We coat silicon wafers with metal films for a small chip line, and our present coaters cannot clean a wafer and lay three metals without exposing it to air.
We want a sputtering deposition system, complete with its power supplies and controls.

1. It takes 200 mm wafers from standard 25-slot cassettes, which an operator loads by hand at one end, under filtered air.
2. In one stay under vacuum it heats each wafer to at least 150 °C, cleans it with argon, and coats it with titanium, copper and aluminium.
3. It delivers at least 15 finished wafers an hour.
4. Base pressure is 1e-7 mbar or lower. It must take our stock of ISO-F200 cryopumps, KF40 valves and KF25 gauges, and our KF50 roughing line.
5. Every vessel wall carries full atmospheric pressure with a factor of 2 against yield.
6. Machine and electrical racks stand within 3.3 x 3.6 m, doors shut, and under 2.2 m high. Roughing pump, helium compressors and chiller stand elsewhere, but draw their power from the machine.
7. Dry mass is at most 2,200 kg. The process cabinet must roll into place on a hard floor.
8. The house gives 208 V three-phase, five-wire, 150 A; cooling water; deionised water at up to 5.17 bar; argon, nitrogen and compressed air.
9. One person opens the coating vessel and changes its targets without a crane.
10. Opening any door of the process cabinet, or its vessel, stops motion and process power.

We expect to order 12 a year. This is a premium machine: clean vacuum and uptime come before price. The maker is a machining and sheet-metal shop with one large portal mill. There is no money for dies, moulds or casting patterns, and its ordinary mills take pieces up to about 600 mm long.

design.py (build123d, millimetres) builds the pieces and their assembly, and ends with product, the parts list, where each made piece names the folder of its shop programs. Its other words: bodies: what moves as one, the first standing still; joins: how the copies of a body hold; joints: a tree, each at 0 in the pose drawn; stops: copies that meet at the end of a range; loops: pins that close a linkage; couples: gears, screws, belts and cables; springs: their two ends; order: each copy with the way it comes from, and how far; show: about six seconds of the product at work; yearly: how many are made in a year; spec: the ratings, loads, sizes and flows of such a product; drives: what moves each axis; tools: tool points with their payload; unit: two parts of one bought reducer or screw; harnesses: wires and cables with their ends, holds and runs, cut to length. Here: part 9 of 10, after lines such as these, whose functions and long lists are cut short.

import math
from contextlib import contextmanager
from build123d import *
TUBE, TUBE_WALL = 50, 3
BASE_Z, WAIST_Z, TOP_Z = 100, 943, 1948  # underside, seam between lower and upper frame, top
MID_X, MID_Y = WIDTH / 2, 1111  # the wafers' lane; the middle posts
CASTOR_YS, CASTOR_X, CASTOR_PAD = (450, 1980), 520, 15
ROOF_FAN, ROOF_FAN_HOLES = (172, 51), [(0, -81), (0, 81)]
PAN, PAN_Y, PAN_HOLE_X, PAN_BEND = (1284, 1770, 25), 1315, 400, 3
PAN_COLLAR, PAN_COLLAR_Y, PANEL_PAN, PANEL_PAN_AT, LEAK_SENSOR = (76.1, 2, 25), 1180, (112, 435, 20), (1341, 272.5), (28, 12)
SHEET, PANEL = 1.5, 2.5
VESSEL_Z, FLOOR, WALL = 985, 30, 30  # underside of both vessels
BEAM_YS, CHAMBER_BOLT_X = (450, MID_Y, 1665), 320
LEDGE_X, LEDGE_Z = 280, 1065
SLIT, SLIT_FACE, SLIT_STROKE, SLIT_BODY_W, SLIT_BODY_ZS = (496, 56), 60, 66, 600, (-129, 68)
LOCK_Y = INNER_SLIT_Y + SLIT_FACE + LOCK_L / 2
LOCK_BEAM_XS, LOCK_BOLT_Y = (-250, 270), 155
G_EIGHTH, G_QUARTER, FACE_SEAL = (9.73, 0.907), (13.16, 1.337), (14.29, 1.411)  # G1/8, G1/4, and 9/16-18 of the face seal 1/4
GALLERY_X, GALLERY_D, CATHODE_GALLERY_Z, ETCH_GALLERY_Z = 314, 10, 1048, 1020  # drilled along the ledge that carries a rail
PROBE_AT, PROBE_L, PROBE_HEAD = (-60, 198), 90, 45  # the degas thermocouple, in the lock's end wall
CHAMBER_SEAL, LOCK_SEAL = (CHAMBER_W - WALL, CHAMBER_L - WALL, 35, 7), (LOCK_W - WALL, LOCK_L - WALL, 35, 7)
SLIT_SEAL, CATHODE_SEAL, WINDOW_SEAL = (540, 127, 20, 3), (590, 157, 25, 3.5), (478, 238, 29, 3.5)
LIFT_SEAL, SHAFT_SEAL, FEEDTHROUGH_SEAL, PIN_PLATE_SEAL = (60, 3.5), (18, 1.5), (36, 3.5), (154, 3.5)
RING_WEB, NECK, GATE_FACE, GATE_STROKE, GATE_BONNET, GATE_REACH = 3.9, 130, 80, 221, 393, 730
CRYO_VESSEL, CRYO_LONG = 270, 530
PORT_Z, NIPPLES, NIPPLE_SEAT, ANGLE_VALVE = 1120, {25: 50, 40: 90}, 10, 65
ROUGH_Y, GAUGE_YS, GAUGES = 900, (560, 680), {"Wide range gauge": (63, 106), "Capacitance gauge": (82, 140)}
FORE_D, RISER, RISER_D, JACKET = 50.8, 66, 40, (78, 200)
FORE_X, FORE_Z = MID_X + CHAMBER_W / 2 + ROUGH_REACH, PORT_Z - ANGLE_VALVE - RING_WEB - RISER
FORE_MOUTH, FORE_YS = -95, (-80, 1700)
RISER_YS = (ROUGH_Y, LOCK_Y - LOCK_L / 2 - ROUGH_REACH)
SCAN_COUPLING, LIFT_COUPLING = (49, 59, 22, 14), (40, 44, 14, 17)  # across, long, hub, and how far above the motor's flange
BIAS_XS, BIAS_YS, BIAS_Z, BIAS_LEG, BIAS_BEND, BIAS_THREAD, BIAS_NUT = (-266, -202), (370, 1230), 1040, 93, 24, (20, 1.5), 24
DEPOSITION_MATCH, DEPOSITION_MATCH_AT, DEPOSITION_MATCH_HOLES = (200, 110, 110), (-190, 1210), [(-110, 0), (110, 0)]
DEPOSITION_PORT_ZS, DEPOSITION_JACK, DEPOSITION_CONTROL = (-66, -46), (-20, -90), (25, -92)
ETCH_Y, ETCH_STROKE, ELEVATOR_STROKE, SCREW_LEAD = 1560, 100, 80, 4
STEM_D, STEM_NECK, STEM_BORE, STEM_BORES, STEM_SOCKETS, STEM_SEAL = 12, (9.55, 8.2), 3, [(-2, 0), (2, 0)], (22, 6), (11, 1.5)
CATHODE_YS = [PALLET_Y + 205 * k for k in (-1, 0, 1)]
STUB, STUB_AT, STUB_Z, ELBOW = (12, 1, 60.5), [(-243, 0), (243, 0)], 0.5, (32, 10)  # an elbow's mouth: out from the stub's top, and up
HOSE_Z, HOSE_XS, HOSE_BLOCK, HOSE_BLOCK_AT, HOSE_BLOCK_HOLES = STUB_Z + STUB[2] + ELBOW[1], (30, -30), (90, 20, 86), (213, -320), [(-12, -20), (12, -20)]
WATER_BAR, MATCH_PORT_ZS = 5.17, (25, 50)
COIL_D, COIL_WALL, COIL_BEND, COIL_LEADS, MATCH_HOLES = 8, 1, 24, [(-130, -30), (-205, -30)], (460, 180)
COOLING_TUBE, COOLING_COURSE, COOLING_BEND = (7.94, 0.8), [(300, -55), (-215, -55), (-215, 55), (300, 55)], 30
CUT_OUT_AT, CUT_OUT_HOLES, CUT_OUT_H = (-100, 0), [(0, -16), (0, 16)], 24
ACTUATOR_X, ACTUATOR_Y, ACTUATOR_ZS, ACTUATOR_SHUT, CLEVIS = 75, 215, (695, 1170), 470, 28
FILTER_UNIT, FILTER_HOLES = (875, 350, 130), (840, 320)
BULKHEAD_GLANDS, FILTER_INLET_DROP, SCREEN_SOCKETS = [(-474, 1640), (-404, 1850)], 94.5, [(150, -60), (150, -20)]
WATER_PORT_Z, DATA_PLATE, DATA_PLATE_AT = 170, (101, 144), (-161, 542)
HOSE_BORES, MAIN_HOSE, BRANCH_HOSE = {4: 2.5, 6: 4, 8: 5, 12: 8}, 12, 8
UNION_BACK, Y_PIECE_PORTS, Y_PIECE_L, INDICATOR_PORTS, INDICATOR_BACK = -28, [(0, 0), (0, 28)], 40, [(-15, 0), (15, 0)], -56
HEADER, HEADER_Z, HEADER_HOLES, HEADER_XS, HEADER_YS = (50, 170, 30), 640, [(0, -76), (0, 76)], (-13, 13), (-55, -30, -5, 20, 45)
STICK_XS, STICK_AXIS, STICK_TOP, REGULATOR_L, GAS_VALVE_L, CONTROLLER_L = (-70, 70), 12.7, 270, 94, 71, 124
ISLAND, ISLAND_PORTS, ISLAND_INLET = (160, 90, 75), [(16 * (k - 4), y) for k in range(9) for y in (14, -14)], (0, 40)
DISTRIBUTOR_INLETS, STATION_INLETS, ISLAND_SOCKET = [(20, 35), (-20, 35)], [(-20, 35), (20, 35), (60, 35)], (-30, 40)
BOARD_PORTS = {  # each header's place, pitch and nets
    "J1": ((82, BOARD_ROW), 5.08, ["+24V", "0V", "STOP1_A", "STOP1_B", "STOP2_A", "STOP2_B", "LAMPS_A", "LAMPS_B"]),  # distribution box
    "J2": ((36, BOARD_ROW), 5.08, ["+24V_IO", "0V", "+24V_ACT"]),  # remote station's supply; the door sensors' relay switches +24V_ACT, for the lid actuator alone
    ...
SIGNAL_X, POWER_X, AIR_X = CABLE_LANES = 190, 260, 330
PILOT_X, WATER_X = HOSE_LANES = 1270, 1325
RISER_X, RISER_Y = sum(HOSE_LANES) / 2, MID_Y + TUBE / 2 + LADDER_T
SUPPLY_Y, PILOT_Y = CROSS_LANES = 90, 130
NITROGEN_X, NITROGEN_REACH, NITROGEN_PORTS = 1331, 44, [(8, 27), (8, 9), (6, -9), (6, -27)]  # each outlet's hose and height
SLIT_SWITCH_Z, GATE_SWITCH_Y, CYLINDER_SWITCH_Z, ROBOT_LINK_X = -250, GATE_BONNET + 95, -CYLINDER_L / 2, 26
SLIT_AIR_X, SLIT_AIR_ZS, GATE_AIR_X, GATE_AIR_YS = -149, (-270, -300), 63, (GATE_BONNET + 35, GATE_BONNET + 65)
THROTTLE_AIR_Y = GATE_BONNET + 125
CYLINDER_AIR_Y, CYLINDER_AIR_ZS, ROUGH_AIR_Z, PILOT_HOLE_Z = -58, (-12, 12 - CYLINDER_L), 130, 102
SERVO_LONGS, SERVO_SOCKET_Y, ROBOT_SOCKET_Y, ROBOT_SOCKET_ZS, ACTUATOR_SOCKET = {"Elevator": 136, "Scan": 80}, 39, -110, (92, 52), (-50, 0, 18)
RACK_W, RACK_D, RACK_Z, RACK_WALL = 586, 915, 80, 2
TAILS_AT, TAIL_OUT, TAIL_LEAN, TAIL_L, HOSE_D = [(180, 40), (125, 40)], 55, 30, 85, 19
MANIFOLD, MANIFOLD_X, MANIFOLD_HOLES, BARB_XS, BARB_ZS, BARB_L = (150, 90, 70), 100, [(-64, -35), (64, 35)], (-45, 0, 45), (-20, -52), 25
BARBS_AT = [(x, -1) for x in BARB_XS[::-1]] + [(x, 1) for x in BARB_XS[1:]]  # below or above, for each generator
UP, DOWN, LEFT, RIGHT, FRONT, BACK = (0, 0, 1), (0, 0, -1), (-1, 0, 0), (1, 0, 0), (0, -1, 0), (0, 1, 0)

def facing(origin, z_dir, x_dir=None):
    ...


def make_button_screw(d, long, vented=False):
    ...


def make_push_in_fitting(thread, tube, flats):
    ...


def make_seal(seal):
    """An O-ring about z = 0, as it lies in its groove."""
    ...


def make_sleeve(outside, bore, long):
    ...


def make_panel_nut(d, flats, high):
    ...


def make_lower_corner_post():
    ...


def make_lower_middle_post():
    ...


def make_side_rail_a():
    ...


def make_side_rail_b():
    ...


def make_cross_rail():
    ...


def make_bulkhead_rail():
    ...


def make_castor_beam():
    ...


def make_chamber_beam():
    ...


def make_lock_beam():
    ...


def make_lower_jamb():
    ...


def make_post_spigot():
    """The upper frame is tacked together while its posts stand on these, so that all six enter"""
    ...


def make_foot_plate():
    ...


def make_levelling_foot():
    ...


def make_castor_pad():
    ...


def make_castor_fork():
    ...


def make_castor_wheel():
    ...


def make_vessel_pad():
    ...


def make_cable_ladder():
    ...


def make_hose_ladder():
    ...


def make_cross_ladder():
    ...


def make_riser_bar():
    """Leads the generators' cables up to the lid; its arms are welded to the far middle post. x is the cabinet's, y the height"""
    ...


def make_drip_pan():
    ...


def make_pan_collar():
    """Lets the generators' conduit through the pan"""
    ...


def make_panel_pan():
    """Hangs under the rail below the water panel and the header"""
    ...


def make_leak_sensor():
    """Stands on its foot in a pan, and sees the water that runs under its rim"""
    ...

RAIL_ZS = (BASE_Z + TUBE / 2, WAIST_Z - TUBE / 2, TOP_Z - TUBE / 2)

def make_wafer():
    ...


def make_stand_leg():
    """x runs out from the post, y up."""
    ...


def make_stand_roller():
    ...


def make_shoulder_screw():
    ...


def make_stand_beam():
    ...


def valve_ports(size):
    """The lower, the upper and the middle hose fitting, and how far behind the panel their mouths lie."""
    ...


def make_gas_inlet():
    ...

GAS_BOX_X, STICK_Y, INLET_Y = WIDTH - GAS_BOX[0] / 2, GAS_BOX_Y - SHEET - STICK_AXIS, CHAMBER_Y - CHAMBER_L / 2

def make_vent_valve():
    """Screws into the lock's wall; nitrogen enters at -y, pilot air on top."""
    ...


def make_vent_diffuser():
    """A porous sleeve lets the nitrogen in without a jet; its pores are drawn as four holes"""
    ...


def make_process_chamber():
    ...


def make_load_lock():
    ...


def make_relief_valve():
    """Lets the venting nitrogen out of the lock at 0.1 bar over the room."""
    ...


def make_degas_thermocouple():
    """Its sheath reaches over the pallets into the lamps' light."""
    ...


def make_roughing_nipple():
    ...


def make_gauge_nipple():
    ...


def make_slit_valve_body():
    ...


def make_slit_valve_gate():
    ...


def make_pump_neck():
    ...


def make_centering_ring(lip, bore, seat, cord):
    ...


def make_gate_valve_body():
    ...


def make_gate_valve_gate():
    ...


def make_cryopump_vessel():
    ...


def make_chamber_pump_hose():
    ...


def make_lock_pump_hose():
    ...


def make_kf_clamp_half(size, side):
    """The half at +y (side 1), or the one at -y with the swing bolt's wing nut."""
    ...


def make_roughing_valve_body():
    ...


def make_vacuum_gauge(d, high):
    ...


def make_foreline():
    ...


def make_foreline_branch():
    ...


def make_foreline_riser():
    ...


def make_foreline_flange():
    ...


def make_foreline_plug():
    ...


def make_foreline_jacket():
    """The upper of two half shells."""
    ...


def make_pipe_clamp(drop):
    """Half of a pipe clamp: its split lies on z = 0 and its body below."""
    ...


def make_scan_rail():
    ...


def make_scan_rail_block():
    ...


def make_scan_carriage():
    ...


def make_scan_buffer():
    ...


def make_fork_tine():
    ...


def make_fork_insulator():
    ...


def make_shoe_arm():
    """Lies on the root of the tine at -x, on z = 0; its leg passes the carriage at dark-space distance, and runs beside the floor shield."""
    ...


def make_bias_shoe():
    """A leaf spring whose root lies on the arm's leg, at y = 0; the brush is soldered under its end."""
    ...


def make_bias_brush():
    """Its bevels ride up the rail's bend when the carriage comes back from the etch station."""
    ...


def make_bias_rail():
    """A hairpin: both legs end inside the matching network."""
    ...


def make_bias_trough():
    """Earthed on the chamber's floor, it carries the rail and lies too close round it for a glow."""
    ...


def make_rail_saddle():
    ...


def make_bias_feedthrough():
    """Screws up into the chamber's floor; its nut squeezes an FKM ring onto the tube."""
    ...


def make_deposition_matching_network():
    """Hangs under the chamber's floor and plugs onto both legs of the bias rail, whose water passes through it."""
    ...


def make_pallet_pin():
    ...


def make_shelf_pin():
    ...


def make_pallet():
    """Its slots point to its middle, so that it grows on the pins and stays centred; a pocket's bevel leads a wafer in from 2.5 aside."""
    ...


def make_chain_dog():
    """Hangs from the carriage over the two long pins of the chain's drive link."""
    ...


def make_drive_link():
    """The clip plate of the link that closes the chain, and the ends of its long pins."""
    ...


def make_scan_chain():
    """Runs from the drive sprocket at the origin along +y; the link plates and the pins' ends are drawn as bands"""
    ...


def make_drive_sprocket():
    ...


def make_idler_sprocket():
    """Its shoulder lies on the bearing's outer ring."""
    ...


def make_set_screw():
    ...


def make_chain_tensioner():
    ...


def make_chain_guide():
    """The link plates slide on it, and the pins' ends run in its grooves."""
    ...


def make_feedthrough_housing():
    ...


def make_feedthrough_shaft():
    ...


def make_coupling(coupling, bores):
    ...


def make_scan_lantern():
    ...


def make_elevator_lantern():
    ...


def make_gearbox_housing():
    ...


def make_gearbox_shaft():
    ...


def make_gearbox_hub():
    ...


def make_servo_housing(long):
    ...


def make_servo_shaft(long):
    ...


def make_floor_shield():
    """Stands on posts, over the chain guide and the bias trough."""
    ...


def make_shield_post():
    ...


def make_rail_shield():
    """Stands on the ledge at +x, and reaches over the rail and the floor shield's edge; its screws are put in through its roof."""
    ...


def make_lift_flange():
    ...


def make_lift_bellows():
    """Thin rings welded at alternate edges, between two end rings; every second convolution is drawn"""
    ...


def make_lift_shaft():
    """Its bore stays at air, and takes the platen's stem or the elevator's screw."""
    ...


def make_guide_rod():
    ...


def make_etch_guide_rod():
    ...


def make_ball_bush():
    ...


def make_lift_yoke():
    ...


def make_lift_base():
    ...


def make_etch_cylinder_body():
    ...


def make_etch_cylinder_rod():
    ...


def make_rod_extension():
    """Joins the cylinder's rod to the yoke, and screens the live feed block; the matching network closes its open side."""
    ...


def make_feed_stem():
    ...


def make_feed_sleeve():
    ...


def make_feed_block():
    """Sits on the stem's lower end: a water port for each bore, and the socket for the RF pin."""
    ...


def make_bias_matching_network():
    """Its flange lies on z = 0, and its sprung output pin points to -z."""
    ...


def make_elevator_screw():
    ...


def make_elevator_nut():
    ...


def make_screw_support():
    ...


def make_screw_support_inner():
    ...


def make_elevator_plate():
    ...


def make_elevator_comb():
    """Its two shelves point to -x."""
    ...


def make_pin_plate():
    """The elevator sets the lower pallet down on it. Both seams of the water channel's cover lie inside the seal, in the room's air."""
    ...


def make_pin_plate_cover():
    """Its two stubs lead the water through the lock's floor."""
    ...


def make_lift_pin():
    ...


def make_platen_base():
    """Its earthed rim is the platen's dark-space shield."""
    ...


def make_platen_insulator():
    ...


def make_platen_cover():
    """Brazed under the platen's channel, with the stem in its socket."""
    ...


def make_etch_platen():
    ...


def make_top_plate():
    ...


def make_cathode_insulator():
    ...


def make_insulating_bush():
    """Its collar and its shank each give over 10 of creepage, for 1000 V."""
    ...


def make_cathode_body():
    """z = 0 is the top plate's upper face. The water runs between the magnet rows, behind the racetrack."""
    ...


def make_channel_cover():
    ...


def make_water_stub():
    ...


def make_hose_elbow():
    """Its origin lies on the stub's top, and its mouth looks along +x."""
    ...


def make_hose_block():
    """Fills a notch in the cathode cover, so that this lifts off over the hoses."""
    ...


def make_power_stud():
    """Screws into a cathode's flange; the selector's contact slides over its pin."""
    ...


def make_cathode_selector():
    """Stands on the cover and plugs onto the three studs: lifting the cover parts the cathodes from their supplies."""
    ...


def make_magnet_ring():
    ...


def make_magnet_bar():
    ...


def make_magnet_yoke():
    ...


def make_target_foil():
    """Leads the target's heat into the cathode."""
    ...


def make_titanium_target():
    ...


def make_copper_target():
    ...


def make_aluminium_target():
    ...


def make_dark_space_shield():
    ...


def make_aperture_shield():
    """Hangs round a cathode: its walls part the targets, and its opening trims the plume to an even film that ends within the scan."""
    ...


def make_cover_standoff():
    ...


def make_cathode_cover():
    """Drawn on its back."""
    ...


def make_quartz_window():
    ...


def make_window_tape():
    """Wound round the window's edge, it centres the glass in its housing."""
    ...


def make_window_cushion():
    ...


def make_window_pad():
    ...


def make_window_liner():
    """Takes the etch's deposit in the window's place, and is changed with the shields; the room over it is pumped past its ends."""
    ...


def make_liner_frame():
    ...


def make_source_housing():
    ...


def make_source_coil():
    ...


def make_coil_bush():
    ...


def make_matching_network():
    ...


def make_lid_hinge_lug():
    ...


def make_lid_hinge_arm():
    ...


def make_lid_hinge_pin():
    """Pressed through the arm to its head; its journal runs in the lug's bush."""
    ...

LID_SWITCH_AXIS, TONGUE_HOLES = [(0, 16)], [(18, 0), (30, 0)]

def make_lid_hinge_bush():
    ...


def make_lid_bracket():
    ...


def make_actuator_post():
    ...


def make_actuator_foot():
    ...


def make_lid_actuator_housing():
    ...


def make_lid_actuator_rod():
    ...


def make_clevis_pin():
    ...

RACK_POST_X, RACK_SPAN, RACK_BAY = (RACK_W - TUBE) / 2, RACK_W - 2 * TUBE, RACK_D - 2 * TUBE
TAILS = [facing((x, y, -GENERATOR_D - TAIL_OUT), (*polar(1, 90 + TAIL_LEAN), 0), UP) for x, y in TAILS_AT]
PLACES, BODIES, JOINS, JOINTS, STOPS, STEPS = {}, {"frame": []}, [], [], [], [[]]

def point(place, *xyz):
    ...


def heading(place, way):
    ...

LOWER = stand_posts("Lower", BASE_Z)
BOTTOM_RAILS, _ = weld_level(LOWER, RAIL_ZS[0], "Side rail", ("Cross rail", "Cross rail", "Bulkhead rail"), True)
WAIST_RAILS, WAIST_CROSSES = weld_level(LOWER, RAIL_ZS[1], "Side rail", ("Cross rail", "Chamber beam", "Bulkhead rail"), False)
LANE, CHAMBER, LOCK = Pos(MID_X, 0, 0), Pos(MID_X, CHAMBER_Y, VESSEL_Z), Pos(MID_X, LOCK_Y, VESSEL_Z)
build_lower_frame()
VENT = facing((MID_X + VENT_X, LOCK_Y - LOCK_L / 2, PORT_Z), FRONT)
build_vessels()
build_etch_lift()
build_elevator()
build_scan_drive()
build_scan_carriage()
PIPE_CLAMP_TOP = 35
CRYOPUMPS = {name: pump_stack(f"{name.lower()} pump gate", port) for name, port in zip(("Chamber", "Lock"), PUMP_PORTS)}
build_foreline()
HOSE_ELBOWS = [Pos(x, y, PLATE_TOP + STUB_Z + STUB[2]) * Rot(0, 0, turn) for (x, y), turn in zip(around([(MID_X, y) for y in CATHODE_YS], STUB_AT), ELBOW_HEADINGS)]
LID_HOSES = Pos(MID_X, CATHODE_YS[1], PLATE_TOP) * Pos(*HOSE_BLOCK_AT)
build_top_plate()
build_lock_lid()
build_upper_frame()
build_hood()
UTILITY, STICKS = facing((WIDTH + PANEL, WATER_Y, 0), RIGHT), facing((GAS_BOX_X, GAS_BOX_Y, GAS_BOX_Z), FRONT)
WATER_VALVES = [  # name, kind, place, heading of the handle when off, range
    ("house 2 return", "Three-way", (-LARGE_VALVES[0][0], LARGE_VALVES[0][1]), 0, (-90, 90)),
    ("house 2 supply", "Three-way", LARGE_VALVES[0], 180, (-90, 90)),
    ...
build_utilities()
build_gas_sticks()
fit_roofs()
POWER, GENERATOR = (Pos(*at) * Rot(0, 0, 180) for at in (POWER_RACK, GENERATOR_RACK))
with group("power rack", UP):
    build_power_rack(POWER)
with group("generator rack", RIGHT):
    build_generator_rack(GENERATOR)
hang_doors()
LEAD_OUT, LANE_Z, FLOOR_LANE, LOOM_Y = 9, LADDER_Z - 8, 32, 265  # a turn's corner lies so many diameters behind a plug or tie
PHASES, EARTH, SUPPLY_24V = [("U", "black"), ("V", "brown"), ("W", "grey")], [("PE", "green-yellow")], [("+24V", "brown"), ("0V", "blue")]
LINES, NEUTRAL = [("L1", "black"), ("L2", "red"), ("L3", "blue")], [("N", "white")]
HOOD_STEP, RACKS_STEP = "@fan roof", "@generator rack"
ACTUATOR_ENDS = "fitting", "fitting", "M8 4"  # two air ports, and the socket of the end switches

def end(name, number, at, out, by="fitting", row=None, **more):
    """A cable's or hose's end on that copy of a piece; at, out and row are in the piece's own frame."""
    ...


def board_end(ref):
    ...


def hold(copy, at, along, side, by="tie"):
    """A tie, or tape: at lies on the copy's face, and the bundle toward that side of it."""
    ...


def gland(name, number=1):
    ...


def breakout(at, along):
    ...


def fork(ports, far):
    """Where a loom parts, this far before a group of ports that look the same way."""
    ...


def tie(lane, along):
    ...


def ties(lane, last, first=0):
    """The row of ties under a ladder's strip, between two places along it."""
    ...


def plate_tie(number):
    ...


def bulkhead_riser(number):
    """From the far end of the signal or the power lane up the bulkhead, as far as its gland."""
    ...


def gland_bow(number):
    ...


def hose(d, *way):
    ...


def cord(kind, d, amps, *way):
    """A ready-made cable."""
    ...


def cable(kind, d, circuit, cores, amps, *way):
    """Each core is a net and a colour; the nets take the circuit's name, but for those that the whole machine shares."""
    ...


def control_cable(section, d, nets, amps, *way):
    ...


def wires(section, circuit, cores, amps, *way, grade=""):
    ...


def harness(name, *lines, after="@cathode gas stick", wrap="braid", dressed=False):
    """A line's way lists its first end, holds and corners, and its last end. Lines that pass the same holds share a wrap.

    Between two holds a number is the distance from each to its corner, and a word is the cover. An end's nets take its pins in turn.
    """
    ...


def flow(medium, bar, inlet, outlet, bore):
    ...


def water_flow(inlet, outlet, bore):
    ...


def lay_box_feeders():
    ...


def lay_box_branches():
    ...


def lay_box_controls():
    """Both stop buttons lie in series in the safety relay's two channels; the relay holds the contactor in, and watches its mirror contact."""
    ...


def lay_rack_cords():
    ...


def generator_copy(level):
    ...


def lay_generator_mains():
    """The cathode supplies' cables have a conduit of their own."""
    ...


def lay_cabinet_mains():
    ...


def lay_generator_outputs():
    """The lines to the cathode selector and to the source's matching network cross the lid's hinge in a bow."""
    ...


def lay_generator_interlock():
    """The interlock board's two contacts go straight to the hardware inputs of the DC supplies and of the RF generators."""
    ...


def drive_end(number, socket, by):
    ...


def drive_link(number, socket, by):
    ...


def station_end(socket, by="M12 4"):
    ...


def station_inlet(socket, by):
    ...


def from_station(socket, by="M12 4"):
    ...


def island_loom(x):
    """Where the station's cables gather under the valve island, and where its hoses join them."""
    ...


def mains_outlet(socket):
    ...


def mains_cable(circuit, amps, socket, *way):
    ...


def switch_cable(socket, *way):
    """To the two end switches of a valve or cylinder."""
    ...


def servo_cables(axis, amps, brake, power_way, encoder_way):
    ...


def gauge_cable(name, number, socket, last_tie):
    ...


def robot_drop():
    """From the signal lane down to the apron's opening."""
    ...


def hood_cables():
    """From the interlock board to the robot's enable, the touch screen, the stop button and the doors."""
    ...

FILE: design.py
def lay_cables():
    lift_power, lift_encoder = servo_cables(
        "Elevator",
        2.8,
        [("brake +", "red"), ("brake -", "white")],
        [(POWER_X, 160, LANE_Z), *ties(POWER_X, 1880), (POWER_X, 1960, LANE_Z), (490, LOCK_Y, 600)],
        [(SIGNAL_X, 150, LANE_Z), *ties(SIGNAL_X, 1880), (SIGNAL_X, 1960, LANE_Z), (480, LOCK_Y, 495)],
    )
    scan_power, scan_encoder = servo_cables("Scan", 1.6, [], [(590, 140, 755), (935, 140, 700)], [(590, 150, 710), (935, 150, 655)])
    supply, bus = (end("Robot base", 1, (0, ROBOT_SOCKET_Y, z), FRONT, by) for z, by in zip(ROBOT_SOCKET_ZS, ("M12 power 3", "M12 4")))
    rise, riser = (40, breakout((480, 290, 560), UP), (480, 290, 620), (285, 290, 630), 70, (285, 280, 800)), bulkhead_riser(1)
    robot_supply = mains_cable("Robot", 4, 0, *rise, *ties(POWER_X, 2050), (POWER_X, 2120, LANE_Z), (580, 2120, 585), (MID_X, 2150, 585), supply)
    inlet = end("Fan filter unit", 1, (BULKHEAD_GLANDS[1][0], -FILTER_UNIT[1] / 2, -FILTER_INLET_DROP), FRONT, "M12 power 3", fitted_in_place=True)
    taped = [hold("Roof B-1", (x, y, TOP_Z), along, DOWN, "tape") for x, y, along in ((480, 2150, RIGHT), (MID_X, 2000, BACK))]
    fan = end("Roof fan", 1, (0, -ROOF_FAN[0] / 2, -ROOF_FAN[1] / 2), FRONT, "spade 2.8", UP, pitch=8)
    fans = mains_cable("Filter fan", 0.6, 2, *rise, *riser, *gland_bow(1), gland("Filter gland"), inlet), mains_cable("Roof fan", 0.2, 4, *rise, *riser, *taped, fan)
    over = *riser[:-2], "braid", 120, breakout((MID_X - 190, LOCK_Y, 1430), RIGHT)
    terminals = [end("Lamp terminal", k, (0, 0, 30), UP, "bullet") for k in (1, 2)]
    tabs = [end("Lamp cut-out", 1, (-3, y, CUT_OUT_H), UP, "spade 6.3") for y in (6, -6)]
    lamps = [wires(2.5, "Lamps", [line], 12, mains_outlet(5), *rise, *over, 50, last, grade="silicone") for line, last in zip(LINES, (tabs[0], terminals[1]))]
    harness("Lamp cut-out link", wires(2.5, "Cut-out", LINES[:1], 12, tabs[1], 30, terminals[0], grade="silicone"), after=HOOD_STEP)
    probe = end("Degas thermocouple", 1, (0, 0, PROBE_HEAD), UP, "M12 4")
    way = *from_station(14), *ties(SIGNAL_X, 1710), (120, 1830, LANE_Z - 15), (120, *probe["at"][1:]), probe
    thermocouple = cable("4x0.25 screened cable", 5.3, "Degas", [*SUPPLY_24V, ("signal", "black"), ("return", "white")], 0.1, *way)
    pairs = [("TD+", "yellow"), ("RD+", "white"), ("TD-", "orange"), ("RD-", "blue")]
    robot_bus = cable("4x0.25 screened twisted-pair cable", 5.3, "Robot", pairs, 0.1, *from_station(3), *robot_drop(), bus)
    gauges = gauge_cable("Wide range gauge", 1, 0, 520), gauge_cable("Capacitance gauge", 1, 1, 520), gauge_cable("Wide range gauge", 2, 2, 1880)
    lid = station_end(17, "M12 power 5"), (415, ACTUATOR_Y, 450), (720, ACTUATOR_Y, 450), end("Lid actuator housing", 1, ACTUATOR_SOCKET, DOWN, "M12 power 5")
    harness("Power cables", lift_power, robot_supply, *fans, *lamps, after=HOOD_STEP)
    harness("Signal cables", lift_encoder, robot_bus, *gauges, thermocouple, *hood_cables(), after=HOOD_STEP)
    harness("Scan motor cable", scan_power)
    harness("Scan encoder cable", scan_encoder)
    harness("Elevator drive supply", mains_cable("Elevator", 5, 1, (470, 220, 480), (440, 190, 580), (260, 170, 600), drive_end(1, 2, "pluggable 5.08 3")))
    harness("Scan drive supply", mains_cable("Scan", 3, 3, (500, 190, 510), drive_end(2, 2, "pluggable 5.08 3")))
    harness("Lid actuator cable", cable("5x0.75 flex cable", 7, "Lid", [("M+", "red"), ("M-", "black"), ("10V", "brown"), ("wiper", "white"), ("GND", "blue")], 5, *lid))


def lay_plate_links():
    nets = {ref: port[2] for ref, port in BOARD_PORTS.items()}
    harness("Station supply", control_cable(1, 6.3, nets["J2"], 7, board_end("J2"), 45, station_inlet(1, "M12 power 4")))
    harness("Interlock status", control_cable(0.25, 5.9, nets["J3"], 0.1, board_end("J3"), 45, station_inlet(0, "M12 8")))
    enables = [drive_link(k, 2, "pluggable 3.81 2") for k in (1, 2)]
    harness("Drive enable", *(control_cable(0.25, 4.2, nets["J4"], 0.1, first, 60, last) for first, last in zip((board_end("J4"), enables[0]), enables)))
    harness("Elevator drive bus", cord("Cat6", 6, 0.1, station_end(6, "M12 4"), 45, (290, 260, 580), drive_link(1, 0, "RJ45")))
    harness("Scan drive bus", cord("Cat6", 6, 0.1, drive_link(1, 1, "RJ45"), drive_link(2, 0, "RJ45")))
    island = end("Valve island", 1, (ISLAND_SOCKET[0], -ISLAND[1] / 2, ISLAND_SOCKET[1]), FRONT, "M12 4")
    harness("Valve island cable", cable("3x0.5 cable", 5.1, "Valve island", [*SUPPLY_24V, ("link", "black")], 1, station_end(9), 40, (360, 265, 585), island))
    switch = end("Lid switch", 1, (0, -102, LID_SWITCH_AXIS[0][1]), FRONT, "M12 4")
    harness("Lid switch cable", control_cable(0.5, 5, nets["J7"], 0.1, board_end("J7"), (340, 300, 195), (650, 300, 400), plate_tie(2), plate_tie(4), 50, (700, 230, 930), switch))
    trunk = board_end("J8"), 90, *(hold("Cross rail-4", (x, ACTUATOR_Y + TUBE / 2, RAIL_ZS[0]), RIGHT, BACK, "tape") for x in (560, 850, 1100))
    switches = [end("Flow indicator", k, (0, -28, -52), DOWN, "M12 4") for k in (1, 2, 3)]
    harness("Flow switch cables", *(control_cable(0.25, 4.3, nets["J8"][3 * k : 3 * k + 3], 0.1, *trunk, 80, switch) for k, switch in enumerate(switches)))
    taped = [hold("Castor beam-1", (x, CASTOR_YS[0] - TUBE / 2, RAIL_ZS[0] + 15), RIGHT, FRONT, "tape") for x in (780, 1130)]
    loom = 45, breakout((520, 255, 430), RIGHT), (700, 255, 430), (700, 400, 200)
    leads = [end("Leak sensor", k, (0, 0, LEAK_SENSOR[1]), UP, "lead") for k in (1, 2)]
    ways = (taped[0], (850, 405, 215), leads[0]), (*taped, leads[1])
    harness("Leak sensor cables", *(control_cable(0.25, 4.3, ["+24V", "0V", f"Leak {k}"], 0.1, station_end(14 + k), *loom, *way) for k, way in enumerate(ways, 1)))


# ---- Air, nitrogen and water
def nitrogen_hose(port, *way):
    d, y = NITROGEN_PORTS[port]
    return hose(d, end("Nitrogen manifold", 1, (0, y, NITROGEN_REACH), UP), *way)


def lay_air():
    ports = [end("Valve island", 1, (x, y, ISLAND[2]), UP) for x, y in ISLAND_PORTS]
    gates = [[end("Gate valve body", k, (GATE_AIR_X, y, GATE_FACE / 2), RIGHT, by) for y, by in zip((*GATE_AIR_YS, GATE_SWITCH_Y), ACTUATOR_ENDS)] for k in (1, 2)]
    slits = [[end("Slit valve body", k, (SLIT_AIR_X, SLIT_FACE / 2, z), LEFT, by) for z, by in zip((*SLIT_AIR_ZS, SLIT_SWITCH_Z), ACTUATOR_ENDS)] for k in (1, 2)]
    lift = [end("Etch cylinder body", 1, (0, CYLINDER_AIR_Y, z), FRONT) for z in CYLINDER_AIR_ZS] + [end("Etch cylinder body", 1, (0, -45, CYLINDER_SWITCH_Z), FRONT, ACTUATOR_ENDS[2])]
    low, high = island_loom(AIR_X + 15)
    throttle = end("Gate valve body", 1, (GATE_AIR_X, THROTTLE_AIR_Y, GATE_FACE / 2), RIGHT)
    drops = zip((860, 1540, 2050, 1200), (gates[0], *slits, lift), (110, 110, 110, 140))
    ways = [(high, 70, *ties(AIR_X, last), 80, fork(three, far), 30, port) for last, three, far in drops for port in three]
    switches = [switch_cable(socket, low, *way) for socket, way in zip((5, 7, 8, 10), ways[2::3])]
    del ways[2::3]
    ways.append((*ways[0][:-1], throttle))
    harness("Cylinder air", *(hose(6, port, 45, *way) for port, way in zip(ports[:8] + ports[-1:], ways)), *switches, wrap="blue braid")

    low, high = island_loom(AIR_X + 80)
    across = high, 70, *ties(PILOT_Y, 1100), (PILOT_X, PILOT_Y, LANE_Z)
    roughing = [end("Roughing valve body", k, (-32, 0, ROUGH_AIR_Z), LEFT) for k in (1, 2)]
    gas_box = high, 70, *ties(PILOT_Y, 920), 85, (1030, sum(CROSS_LANES) / 2, LANE_Z - 12), (1060, 110, 1060), (GAS_BOX_X, 80, 1070), breakout(point(STICKS, 0, -160, PILOT_HOLE_Z), UP)
    *ways, (_, *gate_way) = [(6, *across, *ties(PILOT_X, 1370), (RISER_X + 25 * (port["by"] != "fitting"), *port["at"][1:]), port) for port in gates[1]]
    ways.append((4, *across, *ties(PILOT_X, 690), (RISER_X, 800, LANE_Z), (RISER_X, *roughing[0]["at"][1:]), roughing[0]))
    ways.append((4, *across, *ties(PILOT_X, 1370), (RISER_X, 1470, LANE_Z), (RISER_X, 1500, 1185), roughing[1]))
    ways.append((4, *across, *ties(PILOT_X, 1370), (RISER_X, 1470, LANE_Z), (RISER_X, 1470, 1080), (1150, 1510, 1080), (1130, 1640, PORT_Z), end("Vent valve", 1, (0, 0, 76), UP)))
    for k in range(1, 5):
        head = end("Gas valve", k, (0, 0, 84), UP)
        ways.append((4, *gas_box, ((GAS_BOX_X + head["at"][0]) / 2, 60, head["at"][2] - 40), head))
    lines = [hose(d, port, 45, *way) for port, (d, *way) in zip(ports[8:], ways)]
    lines.append(switch_cable(11, low, *gate_way))
    for k in (1, 2):
        plug, cores = end("Mass flow controller", k, (0, 0, 128), UP, "D-sub 9", BACK, exit=DOWN), [*SUPPLY_24V, ("set point", "white"), ("flow", "black")]
        lines.append(cable("4x0.25 cable", 4.8, f"Argon {k}", cores, 0.3, station_end(11 + k), 35, low, *gas_box, 70, plug))
    vent = end("Vent valve", 1, (0, -34, 14), FRONT)
    lines.append(nitrogen_hose(0, (RISER_X, 1020, LANE_Z - 30), *ties(PILOT_X, 1540, 1200), (PILOT_X, 1740, LANE_Z - 5), (*vent["at"][:2], LANE_Z), vent))
    harness("Pilot air", *lines, wrap="blue braid")
    inlet = end("Valve island", 1, (ISLAND[0] / 2, *ISLAND_INLET), RIGHT)
    way = (535, 375, 710), (520, SUPPLY_Y, 730), (480, SUPPLY_Y, LANE_Z), *ties(SUPPLY_Y, 1100), (1200, SUPPLY_Y, LANE_Z), (1220, 170, WATER_PORT_Z)
    harness("Air supply", hose(6, inlet, *way, end("Air union", 1, (0, 0, UNION_BACK), DOWN)))


def lay_purge_and_suction():
    pan = BASE_Z + TUBE + SHEET
    for k, course in enumerate((((1150, 900, RIGHT), (760, 900, RIGHT), (619, 760, BACK)), ((1244, 1200, BACK), (1244, 1550, BACK), (1244, 1900, BACK))), 1):
        taped = [hold("Drip pan-1", (x, y, pan), along, UP, "tape") for x, y, along in course]
        harness(f"Cryopump {k} purge", nitrogen_hose(k + 1, 80, *taped, 80, end("Cryopump vessel", k, (80, -20, CRYO_VESSEL + 55), UP)))
    harness("Water purge", nitrogen_hose(1, (1240, 560, 560), (1240, 351, 704), valve_ends("house 2 supply")[1]))
    drain = {"by": "open", "at": [1260, 130, FLOOR_LANE], "out": UP}  # to the house's floor drain
    harness("Water drain", hose(MAIN_HOSE, valve_ends("house 2 return")[1], (1260, 130, 704), drain))
    taped = [hold("Drip pan-1", (MID_X + PAN[0] / 2 - SHEET, y, pan + 17), BACK, LEFT, "tape") for y in (540, 1000, 1400, 2050)]
    robot = end("Robot base", 1, (ROBOT_LINK_X, ROBOT_SOCKET_Y, sum(ROBOT_SOCKET_ZS) / 2), FRONT)
    harness("Robot suction", hose(6, end("Air union", 2, (0, 0, UNION_BACK), DOWN), (1330, 400, 195), *taped[:2], (1339, PAN_COLLAR_Y, 190), *taped[2:], (1335, 2190, 205), (800, 2200, 540), robot))


def valve_ends(name):
    """A water valve's lower port, which looks to the house, its upper one, and the middle one of a three-way valve."""
    k = [valve[0] for valve in WATER_VALVES].index(name)
    kinds = [valve[1] for valve in WATER_VALVES[: k + 1]]
    ports, mouth = valve_ports("small" if kinds[k] == "Branch" else "large")
    return [end(f"{kinds[k]} water valve", kinds.count(kinds[k]), (*at, mouth), DOWN) for at in ports[: 3 if kinds[k] == "Three-way" else 2]]


def indicator_ends(number):
    """Its outlet and its inlet."""
    return [end("Flow indicator", number, (*at, INDICATOR_BACK), DOWN) for at in INDICATOR_PORTS]


def header_ends(row):
    """The supply and the return port."""
    return [end("Water header", 1, (x, HEADER_YS[row], HEADER[2]), UP) for x in HEADER_XS]


def bias_rail_ends():
    return [end("Deposition matching network", 1, (DEPOSITION_MATCH[0] / 2 + 18, BIAS_YS[1] - DEPOSITION_MATCH_AT[1], z), RIGHT) for z in DEPOSITION_PORT_ZS]


def lay_panel_water():
    links = {"House 2 to header": (valve_ends("house 2 supply")[-1], header_ends(0)[0]), "Header to flow switch": (header_ends(0)[1], (1170, 470, 700), (1170, 255, 640), indicator_ends(1)[1])}
    for k, way in enumerate(("return", "supply"), 1):
        links[f"Deionised {way}"] = end("Steel union", k, (0, 0, UNION_BACK), DOWN), valve_ends(f"deionised {way}")[0]
        for loop, at in enumerate(Y_PIECE_PORTS[::-1], 1):
            links[f"House {loop} {way}"] = end("Y piece", k, (*at, Y_PIECE_L), UP), valve_ends(f"house {loop} {way}")[0]
    for k, loop in enumerate(("house 2", "deionised", "house 1"), 1):
        links[f"Flow switch to {loop} return"] = indicator_ends(k)[0], valve_ends(f"{loop} return")[-1]
    first, last = links["House 2 supply"]
    links["House 2 supply"] = first, (1200, 120, WATER_PORT_Z), (1200, 351, 638), last
    for name, way in links.items():
        harness(name, hose(MAIN_HOSE, *way))

def lay_generator_water():
    """House loop 1 cools the five generators."""
    floor = [(x, y, FLOOR_LANE - 12) for x, y in ((1230, 330), (1560, 330), (2080, 1100), (2560, 1100), (2780, 1350), (2780, 1600))]
    under_rack = hold("Rack side rail-7", (point(GENERATOR, RACK_POST_X, 0, 0)[0], 1100, RACK_Z), RIGHT, DOWN, "tape")
    trunk = breakout((1230, 330, 200), UP), "grey braid", 130, *floor[:3], under_rack, "grey braid", 130, *floor[3:], breakout((2780, 1600, 570), UP)
    ports = [end("Water manifold", 1, (-MANIFOLD[0] / 2, 0, z), LEFT) for z in BARB_ZS]
    starts = valve_ends("house 1 supply")[1], indicator_ends(3)[1]
    harness("Generator water", *(hose(MAIN_HOSE, start, 60, *trunk, 120, port) for start, port in zip(starts, ports)), after=RACKS_STEP)
    for level, (x, side) in enumerate(BARBS_AT):
        for tail, z, colour in zip(TAILS, BARB_ZS, ("blue", "red")):
            coupling = end(*generator_copy(level), point(tail, 0, 0, TAIL_L), heading(tail, UP))
            barb = end("Water manifold", 1, (x, side * (MANIFOLD[1] / 2 + BARB_L), z), (0, side, 0))
            (start_x, start_y, start_z), (end_x, y, end_z) = coupling["at"], barb["at"]
            top = max(start_z + 70, end_z + 110)
            way = [110, (start_x - 40, start_y, top), (end_x, y, top)] if side > 0 else [55]
            harness(f"{coupling['on']} {colour} hose", ({"kind": f"{colour} rubber hose {HOSE_D}x13", "d": HOSE_D}, (coupling, *way, barb)), after=RACKS_STEP)


def lay_cathode_water():
    """Deionised water, in hoses long enough to insulate one cathode from the next; both lines cross the lid's hinge in a bow."""
    mouth = ELBOW[0], 0, ELBOW[1]
    elbows = [end("Hose elbow", k + 1, mouth, RIGHT) for k in range(len(HOSE_ELBOWS))]
    supply, back = (port | {"after": "@water panel"} for port in (valve_ends("deionised supply")[1], indicator_ends(2)[1]))
    blocks = [{"by": "Hose block-1", "at": point(LID_HOSES, x, 0, HOSE_Z), "along": BACK} for x in HOSE_XS]
    tied = 90, breakout((1190, 300, 430), UP), 90, (1190, 120, 690), (WATER_X, 110, LANE_Z), tie(WATER_X, 220), tie(WATER_X, 280)
    supply = supply, *tied, (RISER_X, 400, LANE_Z - 5), (RISER_X, 400, 1060), (1260, 520, 1230), (1130, 630, 1320), blocks[0], elbows[1]
    back = back, *tied, (RISER_X, 375, LANE_Z - 5), (RISER_X, 375, 1060), (1240, 480, 1230), (1110, 590, 1330), blocks[1], (810, 1230, 1306), elbows[4]
    harness("Cathode water", hose(MAIN_HOSE, *supply), hose(MAIN_HOSE, *back), after="Hose block-1", wrap="grey braid")
    for k, (a, b) in enumerate(((0, 2), (3, 5)), 1):
        harness(f"Cathode water link {k}", hose(MAIN_HOSE, elbows[a], elbows[b]), after="Hose block-1")
    for pair in zip(elbows[::2], elbows[1::2]):
        water_flow(*pair, 6)


def lay_branch_water():
    """House loop 2 cools the source's coil, the etch platen, the bias rail and the lamp house; the chiller's loop passes the two pin plates in series."""
    coil = [end("Matching network", 1, (MATCH_HOLES[0] / 2 + 30, y, z), RIGHT) for (_, y), z in zip(COIL_LEADS, MATCH_PORT_ZS)]
    platen, plates = ([end(name, k + 1, (0, 0, 20), UP) for k in range(len(PLACES[name]))] for name in ("Feed fitting", "Water fitting"))
    lamps, rail_ends = [end("Lamp cooling tube", 1, (x, y, 0), RIGHT) for x, y in COOLING_COURSE[::3]], bias_rail_ends()
    chiller, gathered = [end("Steel union", k, (0, 0, UNION_BACK), DOWN) for k in (3, 4)], breakout((1260, 440, 770), UP)
    ways = {  # the last tie and the rest of the way, out and back
        "source water": [(860, (RISER_X, 960 + 25 * k, LANE_Z), (RISER_X, 980 + 25 * k, 1180), (1230, 1280, 1330 - 25 * k), (1130, *port["at"][1:]), port) for k, port in enumerate(coil[::-1])],
        "etch bias water": [(1370, (WATER_X, 1460, 670 - 20 * k), (1000, 1600, 670 - 20 * k), (790, 1690, port["at"][2]), port) for k, port in enumerate(platen)],
        "degas water": [(1370, (RISER_X, 1560, LANE_Z - 15), (RISER_X, 1600, 1100), (RISER_X, 1740, 1300), breakout((1140, 1890, 1319), BACK), 60, port) for port in lamps],
        "deposition bias water": [(860, (WATER_X, 1040 + 25 * k, 860), (950, 1190 + 25 * k, 860), (800, *port["at"][1:]), port) for k, port in enumerate(rail_ends)],
    }

    def branch(start, last, *way):
        return hose(BRANCH_HOSE, *start, 55, gathered, 60, *ties(WATER_X, last, BEAM_YS[0]), *way)

    under_lock = hold("Lock beam-2", (MID_X + LOCK_BEAM_XS[1], LOCK_Y - 132, WAIST_Z - TUBE), RIGHT, DOWN, "tape")
    on_lock = hold("Load lock-1", (MID_X, LOCK_Y - 140, VESSEL_Z), RIGHT, DOWN, "tape")
    feeds = [(union, 35, fork(chiller, 110), (1150, 382, WATER_PORT_Z), (1150, 400, 600)) for union in chiller]
    lines = [branch(feed, 1540, 90, (1250, 1760, LANE_Z - 10), under_lock, *way) for feed, way in zip(feeds, ((45, on_lock, 45, plates[0]), (65, plates[2])))]
    for row, (name, pair) in enumerate(ways.items(), 1):
        (inlet, outlet), (supply, back) = valve_ends(name), header_ends(row)
        harness(f"Header to {name} valve", hose(BRANCH_HOSE, supply, inlet))
        lines += [branch([start], *way) for start, way in zip((outlet, back), pair)]
    harness("Branch water", *lines, wrap="grey braid")
    harness("Pin plate water link", hose(BRANCH_HOSE, plates[1], *((*port["at"][:2], VESSEL_Z - 65) for port in plates[1::2]), plates[3]), after="Water fitting-4")
    for pair, bore in ((coil, 5), (platen, 2.5), (plates[:2], 5), (plates[2:], 5), (lamps, 6), (rail_ends, 5)):
        water_flow(*pair, bore)


def list_passages():
    for x, y in zip(STICK_XS, (CATHODE_YS[1], ETCH_Y)):
        flow("argon", 2, STICKS * facing((x, STICK_TOP, SHEET + STICK_AXIS), BACK), LANE * Pos(GALLERY_X, y, LEDGE_Z), 3)
    flow("nitrogen", 2, VENT * facing((0, -34, 14), FRONT), VENT * facing((0, 0, -WALL - 20), DOWN), 5)
    for y in RISER_YS:
        flow("air", 1, Pos(FORE_X, y, FORE_Z + RISER), facing((FORE_X, FORE_MOUTH, FORE_Z), FRONT), 35)


lay_box_feeders()
lay_box_branches()
lay_box_controls()
lay_rack_cords()
lay_generator_mains()
lay_cabinet_mains()
lay_generator_outputs()
lay_generator_interlock()
lay_cables()
lay_plate_links()
lay_air()
lay_purge_and_suction()
lay_panel_water()
lay_generator_water()
lay_cathode_water()
lay_branch_water()
list_passages()


def placed(name, piece):
    return [place * piece for place in PLACES[name]]


if __name__ == "__main__":
    assembly = Compound(
        children=[
            *placed("Lower corner post", make_lower_corner_post()),  # Lower corner post
            *placed("Lower middle post", make_lower_middle_post()),  # Lower middle post
            *placed("Cross rail", make_cross_rail()),  # Cross rail
            *placed("Side rail A", make_side_rail_a()),  # Side rail A
            *placed("Side rail B", make_side_rail_b()),  # Side rail B
            *placed("Bulkhead rail", make_bulkhead_rail()),  # Bulkhead rail
            *placed("Chamber beam", make_chamber_beam()),  # Chamber beam
            *placed("Lock beam", make_lock_beam()),  # Lock beam
            *placed("Vessel pad", make_vessel_pad()),  # Vessel pad
            *placed("Cable ladder", make_cable_ladder()),  # Cable ladder
            *placed("Hose ladder", make_hose_ladder()),  # Hose ladder
            *placed("Cross ladder", make_cross_ladder()),  # Cross ladder
            *placed("Riser bar", make_riser_bar()),  # Riser bar
            *placed("Lower jamb", make_lower_jamb()),  # Lower jamb
            *placed("Actuator post", make_actuator_post()),  # Actuator post
            *placed("Actuator foot", make_actuator_foot()),  # Actuator foot
            *placed("Castor beam", make_castor_beam()),  # Castor beam
            *placed("Castor pad", make_castor_pad()),  # Castor pad
            *placed("Post spigot", make_post_spigot()),  # Post spigot
            *placed("Stand leg", make_stand_leg()),  # Stand leg
            *placed("Stand beam", make_stand_beam()),  # Stand beam
            *placed("Foot plate", make_foot_plate()),  # Foot plate
            *placed("Levelling foot", make_levelling_foot()),  # Levelling foot
            *placed("Castor fork", make_castor_fork()),  # Castor fork
            *placed("Castor wheel", make_castor_wheel()),  # Castor wheel
            *placed("Stand roller", make_stand_roller()),  # Stand roller
            *placed("Shoulder screw", make_shoulder_screw()),  # Shoulder screw
            *placed("Drip pan", make_drip_pan()),  # Drip pan
            *placed("Pan collar", make_pan_collar()),  # Pan collar
            *placed("Panel pan", make_panel_pan()),  # Panel pan
            *placed("Leak sensor", make_leak_sensor()),  # Leak sensor
            *placed("Sealing button screw M5x10", make_button_screw(5, 10)),  # Sealing button screw M5x10
            *placed("Process chamber", make_process_chamber()),  # Process chamber
            *placed("Pump neck", make_pump_neck()),  # Pump neck
            *placed("Roughing nipple", make_roughing_nipple()),  # Roughing nipple
            *placed("Gauge nipple", make_gauge_nipple()),  # Gauge nipple
            *placed("Slit seal", make_seal(SLIT_SEAL)),  # Slit seal
            *placed("Slit valve body", make_slit_valve_body()),  # Slit valve body
            *placed("Slit valve gate", make_slit_valve_gate()),  # Slit valve gate
            *placed("Load lock", make_load_lock()),  # Load lock
            *placed("Gas inlet", make_gas_inlet()),  # Gas inlet
            *placed("Vent valve", make_vent_valve()),  # Vent valve
            *placed("Vent diffuser", make_vent_diffuser()),  # Vent diffuser
            *placed("Degas thermocouple", make_degas_thermocouple()),  # Degas thermocouple
            *placed("Relief valve", make_relief_valve()),  # Relief valve
            *placed("Lift flange", make_lift_flange()),  # Lift flange
            *placed("Lift bellows", make_lift_bellows()),  # Lift bellows
            *placed("Lift shaft", make_lift_shaft()),  # Lift shaft
            *placed("Etch guide rod", make_etch_guide_rod()),  # Etch guide rod
            *placed("Lift yoke", make_lift_yoke()),  # Lift yoke
            *placed("Ball bush", make_ball_bush()),  # Ball bush
            *placed("Rod extension", make_rod_extension()),  # Rod extension
            *placed("Lift base", make_lift_base()),  # Lift base
            *placed("Etch cylinder body", make_etch_cylinder_body()),  # Etch cylinder body
            *placed("Etch cylinder rod", make_etch_cylinder_rod()),  # Etch cylinder rod
            *placed("Lift seal", make_seal(LIFT_SEAL)),  # Lift seal
            *placed("Shaft seal", make_seal(SHAFT_SEAL)),  # Shaft seal
            *placed("Platen base", make_platen_base()),  # Platen base
            *placed("Platen insulator", make_platen_insulator()),  # Platen insulator
            *placed("Platen cover", make_platen_cover()),  # Platen cover
            *placed("Etch platen", make_etch_platen()),  # Etch platen
            *placed("Feed stem", make_feed_stem()),  # Feed stem
            *placed("Feed sleeve", make_feed_sleeve()),  # Feed sleeve
            *placed("Insulating bush", make_insulating_bush()),  # Insulating bush
            *placed("Feed block", make_feed_block()),  # Feed block
            *placed("Stem seal", make_seal(STEM_SEAL)),  # Stem seal
            *placed("Feed fitting", make_push_in_fitting(G_EIGHTH, BRANCH_HOSE, 14)),  # Feed fitting
            *placed("Bias matching network", make_bias_matching_network()),  # Bias matching network
            *placed("Guide rod", make_guide_rod()),  # Guide rod
            *placed("Elevator screw", make_elevator_screw()),  # Elevator screw
            *placed("Elevator nut", make_elevator_nut()),  # Elevator nut
            *placed("Screw support", make_screw_support()),  # Screw support
            *placed("Screw support inner", make_screw_support_inner()),  # Screw support inner
            *placed("Screw lock nut", make_panel_nut(10, 16, 5)),  # Screw lock nut
            *placed("Elevator coupling", make_coupling(LIFT_COUPLING, (14, 8))),  # Elevator coupling
            *placed("Elevator lantern", make_elevator_lantern()),  # Elevator lantern
            *placed("Elevator motor", make_servo_housing(SERVO_LONGS["Elevator"])),  # Elevator motor
            *placed("Elevator motor shaft", make_servo_shaft(136)),  # Elevator motor shaft
            *placed("Pin plate", make_pin_plate()),  # Pin plate
            *placed("Pin plate cover", make_pin_plate_cover()),  # Pin plate cover
            *placed("Pin plate seal", make_seal(PIN_PLATE_SEAL)),  # Pin plate seal
            *placed("Lift pin", make_lift_pin()),  # Lift pin
            *placed("Water fitting", make_push_in_fitting(G_QUARTER, 8, 17)),  # Water fitting
            *placed("Elevator plate", make_elevator_plate()),  # Elevator plate
            *placed("Elevator comb", make_elevator_comb()),  # Elevator comb
            *placed("Shelf pin", make_shelf_pin()),  # Shelf pin
            *placed("Pallet", make_pallet()),  # Pallet
            *placed("Feedthrough housing", make_feedthrough_housing()),  # Feedthrough housing
            *placed("Feedthrough shaft", make_feedthrough_shaft()),  # Feedthrough shaft
            *placed("Feedthrough seal", make_seal(FEEDTHROUGH_SEAL)),  # Feedthrough seal
            *placed("Scan coupling", make_coupling(SCAN_COUPLING, (16, 16))),  # Scan coupling
            *placed("Scan lantern", make_scan_lantern()),  # Scan lantern
            *placed("Gearbox housing", make_gearbox_housing()),  # Gearbox housing
            *placed("Gearbox shaft", make_gearbox_shaft()),  # Gearbox shaft
            *placed("Gearbox hub", make_gearbox_hub()),  # Gearbox hub
            *placed("Scan motor", make_servo_housing(SERVO_LONGS["Scan"])),  # Scan motor
            *placed("Scan motor shaft", make_servo_shaft(80)),  # Scan motor shaft
            *placed("Chain guide", make_chain_guide()),  # Chain guide
            *placed("Chain tensioner", make_chain_tensioner()),  # Chain tensioner
            *placed("Drive sprocket", make_drive_sprocket()),  # Drive sprocket
            *placed("Set screw M6x12", make_set_screw()),  # Set screw M6x12
            *placed("Idler bearing inner", make_sleeve(15.1, 10, 8)),  # Idler bearing inner
            *placed("Idler bearing outer", make_sleeve(26, 15.7, 8)),  # Idler bearing outer
            *placed("Idler sprocket", make_idler_sprocket()),  # Idler sprocket
            *placed("Scan chain", make_scan_chain()),  # Scan chain
            *placed("Scan rail block", make_scan_rail_block()),  # Scan rail block
            *placed("Scan rail", make_scan_rail()),  # Scan rail
            *placed("Floor shield", make_floor_shield()),  # Floor shield
            *placed("Shield post", make_shield_post()),  # Shield post
            *placed("Bias feedthrough", make_bias_feedthrough()),  # Bias feedthrough
            *placed("Bias rail", make_bias_rail()),  # Bias rail
            *placed("Deposition matching network", make_deposition_matching_network()),  # Deposition matching network
            *placed("Drive link", make_drive_link()),  # Drive link
            *placed("Scan carriage", make_scan_carriage()),  # Scan carriage
            *placed("Scan buffer", make_scan_buffer()),  # Scan buffer
            *placed("Chain dog", make_chain_dog()),  # Chain dog
            *placed("Fork insulator", make_fork_insulator()),  # Fork insulator
            *placed("Fork tine", make_fork_tine()),  # Fork tine
            *placed("Bias shoe", make_bias_shoe()),  # Bias shoe
            *placed("Bias brush", make_bias_brush()),  # Bias brush
            *placed("Shoe arm", make_shoe_arm()),  # Shoe arm
            *placed("Bias trough", make_bias_trough()),  # Bias trough
            *placed("Rail saddle", make_rail_saddle()),  # Rail saddle
            *placed("Pallet pin", make_pallet_pin()),  # Pallet pin
            *placed("Wafer", make_wafer()),  # Wafer
            *placed("Rail shield", make_rail_shield()),  # Rail shield
            *placed("Centering ring ISO200", make_centering_ring(212.9, 210, 218, 5.3)),  # Centering ring ISO200
            *placed("Gate valve body", make_gate_valve_body()),  # Gate valve body
            *placed("Gate valve gate", make_gate_valve_gate()),  # Gate valve gate
            *placed("Cryopump vessel", make_cryopump_vessel()),  # Cryopump vessel
            *placed("Foreline", make_foreline()),  # Foreline
            *placed("Foreline riser", make_foreline_riser()),  # Foreline riser
            *placed("Foreline branch", make_foreline_branch()),  # Foreline branch
            *placed("Foreline flange", make_foreline_flange()),  # Foreline flange
            *placed("Foreline plug", make_foreline_plug()),  # Foreline plug
            *placed("Centering ring KF40", make_centering_ring(41, 39, 42, 5)),  # Centering ring KF40
            *placed("Roughing valve body", make_roughing_valve_body()),  # Roughing valve body
            *placed("Clamp half KF40", make_kf_clamp_half(40, 1)),  # Clamp half KF40
            *placed("Clamp bolt half KF40", make_kf_clamp_half(40, -1)),  # Clamp bolt half KF40
            *placed("Pipe clamp base", make_pipe_clamp(FORE_Z - WAIST_Z)),  # Pipe clamp base
            *placed("Pipe clamp top", make_pipe_clamp(PIPE_CLAMP_TOP)),  # Pipe clamp top
            *placed("Centering ring KF25", make_centering_ring(26, 24, 28, 5)),  # Centering ring KF25
            *placed("Chamber pump hose", make_chamber_pump_hose()),  # Chamber pump hose
            *placed("Clamp half KF25", make_kf_clamp_half(25, 1)),  # Clamp half KF25
            *placed("Clamp bolt half KF25", make_kf_clamp_half(25, -1)),  # Clamp bolt half KF25
            *placed("Lock pump hose", make_lock_pump_hose()),  # Lock pump hose
            *placed("Foreline jacket", make_foreline_jacket()),  # Foreline jacket
            *placed("Wide range gauge", make_vacuum_gauge(*GAUGES["Wide range gauge"])),  # Wide range gauge
            *placed("Capacitance gauge", make_vacuum_gauge(*GAUGES["Capacitance gauge"])),  # Capacitance gauge
            *placed("Chamber seal", make_seal(CHAMBER_SEAL)),  # Chamber seal
            *placed("Top plate", make_top_plate()),  # Top plate
            *placed("Cathode seal", make_seal(CATHODE_SEAL)),  # Cathode seal
            *placed("Cathode insulator", make_cathode_insulator()),  # Cathode insulator
            *placed("Cathode body", make_cathode_body()),  # Cathode body
            *placed("Channel cover", make_channel_cover()),  # Channel cover
            *placed("Water stub", make_water_stub()),  # Water stub
            *placed("Aluminium target", make_aluminium_target()),  # Aluminium target
            *placed("Magnet ring", make_magnet_ring()),  # Magnet ring
            *placed("Magnet bar", make_magnet_bar()),  # Magnet bar
            *placed("Magnet yoke", make_magnet_yoke()),  # Magnet yoke
            *placed("Power stud", make_power_stud()),  # Power stud
            *placed("Hose elbow", make_hose_elbow()),  # Hose elbow
            *placed("Dark space shield", make_dark_space_shield()),  # Dark space shield
            *placed("Target foil", make_target_foil()),  # Target foil
            *placed("Aperture shield", make_aperture_shield()),  # Aperture shield
            *placed("Copper target", make_copper_target()),  # Copper target
            *placed("Titanium target", make_titanium_target()),  # Titanium target
            *placed("Lid hinge arm", make_lid_hinge_arm()),  # Lid hinge arm
            *placed("Lid hinge pin", make_lid_hinge_pin()),  # Lid hinge pin
            *placed("Lid hinge lug", make_lid_hinge_lug()),  # Lid hinge lug
            *placed("Lid hinge bush", make_lid_hinge_bush()),  # Lid hinge bush
            *placed("Cover standoff", make_cover_standoff()),  # Cover standoff
            *placed("Hose block", make_hose_block()),  # Hose block
            *placed("Cathode cover", make_cathode_cover()),  # Cathode cover
            *placed("Cathode selector", make_cathode_selector()),  # Cathode selector
            *placed("Window seal", make_seal(WINDOW_SEAL)),  # Window seal
            *placed("Quartz window", make_quartz_window()),  # Quartz window
            *placed("Window tape", make_window_tape()),  # Window tape
            *placed("Window cushion", make_window_cushion()),  # Window cushion
            *placed("Window pad", make_window_pad()),  # Window pad
            *placed("Window liner", make_window_liner()),  # Window liner
            *placed("Liner frame", make_liner_frame()),  # Liner frame
            *placed("Source coil", make_source_coil()),  # Source coil
            *placed("Source housing", make_source_housing()),  # Source housing
            *placed("Coil bush", make_coil_bush()),  # Coil bush
            *placed("Matching network", make_matching_network()),  # Matching network
            *placed("Lid actuator housing", make_lid_actuator_housing()),  # Lid actuator housing
            *placed("Lid actuator rod", make_lid_actuator_rod()),  # Lid actuator rod
            *placed("Lid bracket", make_lid_bracket()),  # Lid bracket
            *placed("Clevis pin", make_clevis_pin()),  # Clevis pin
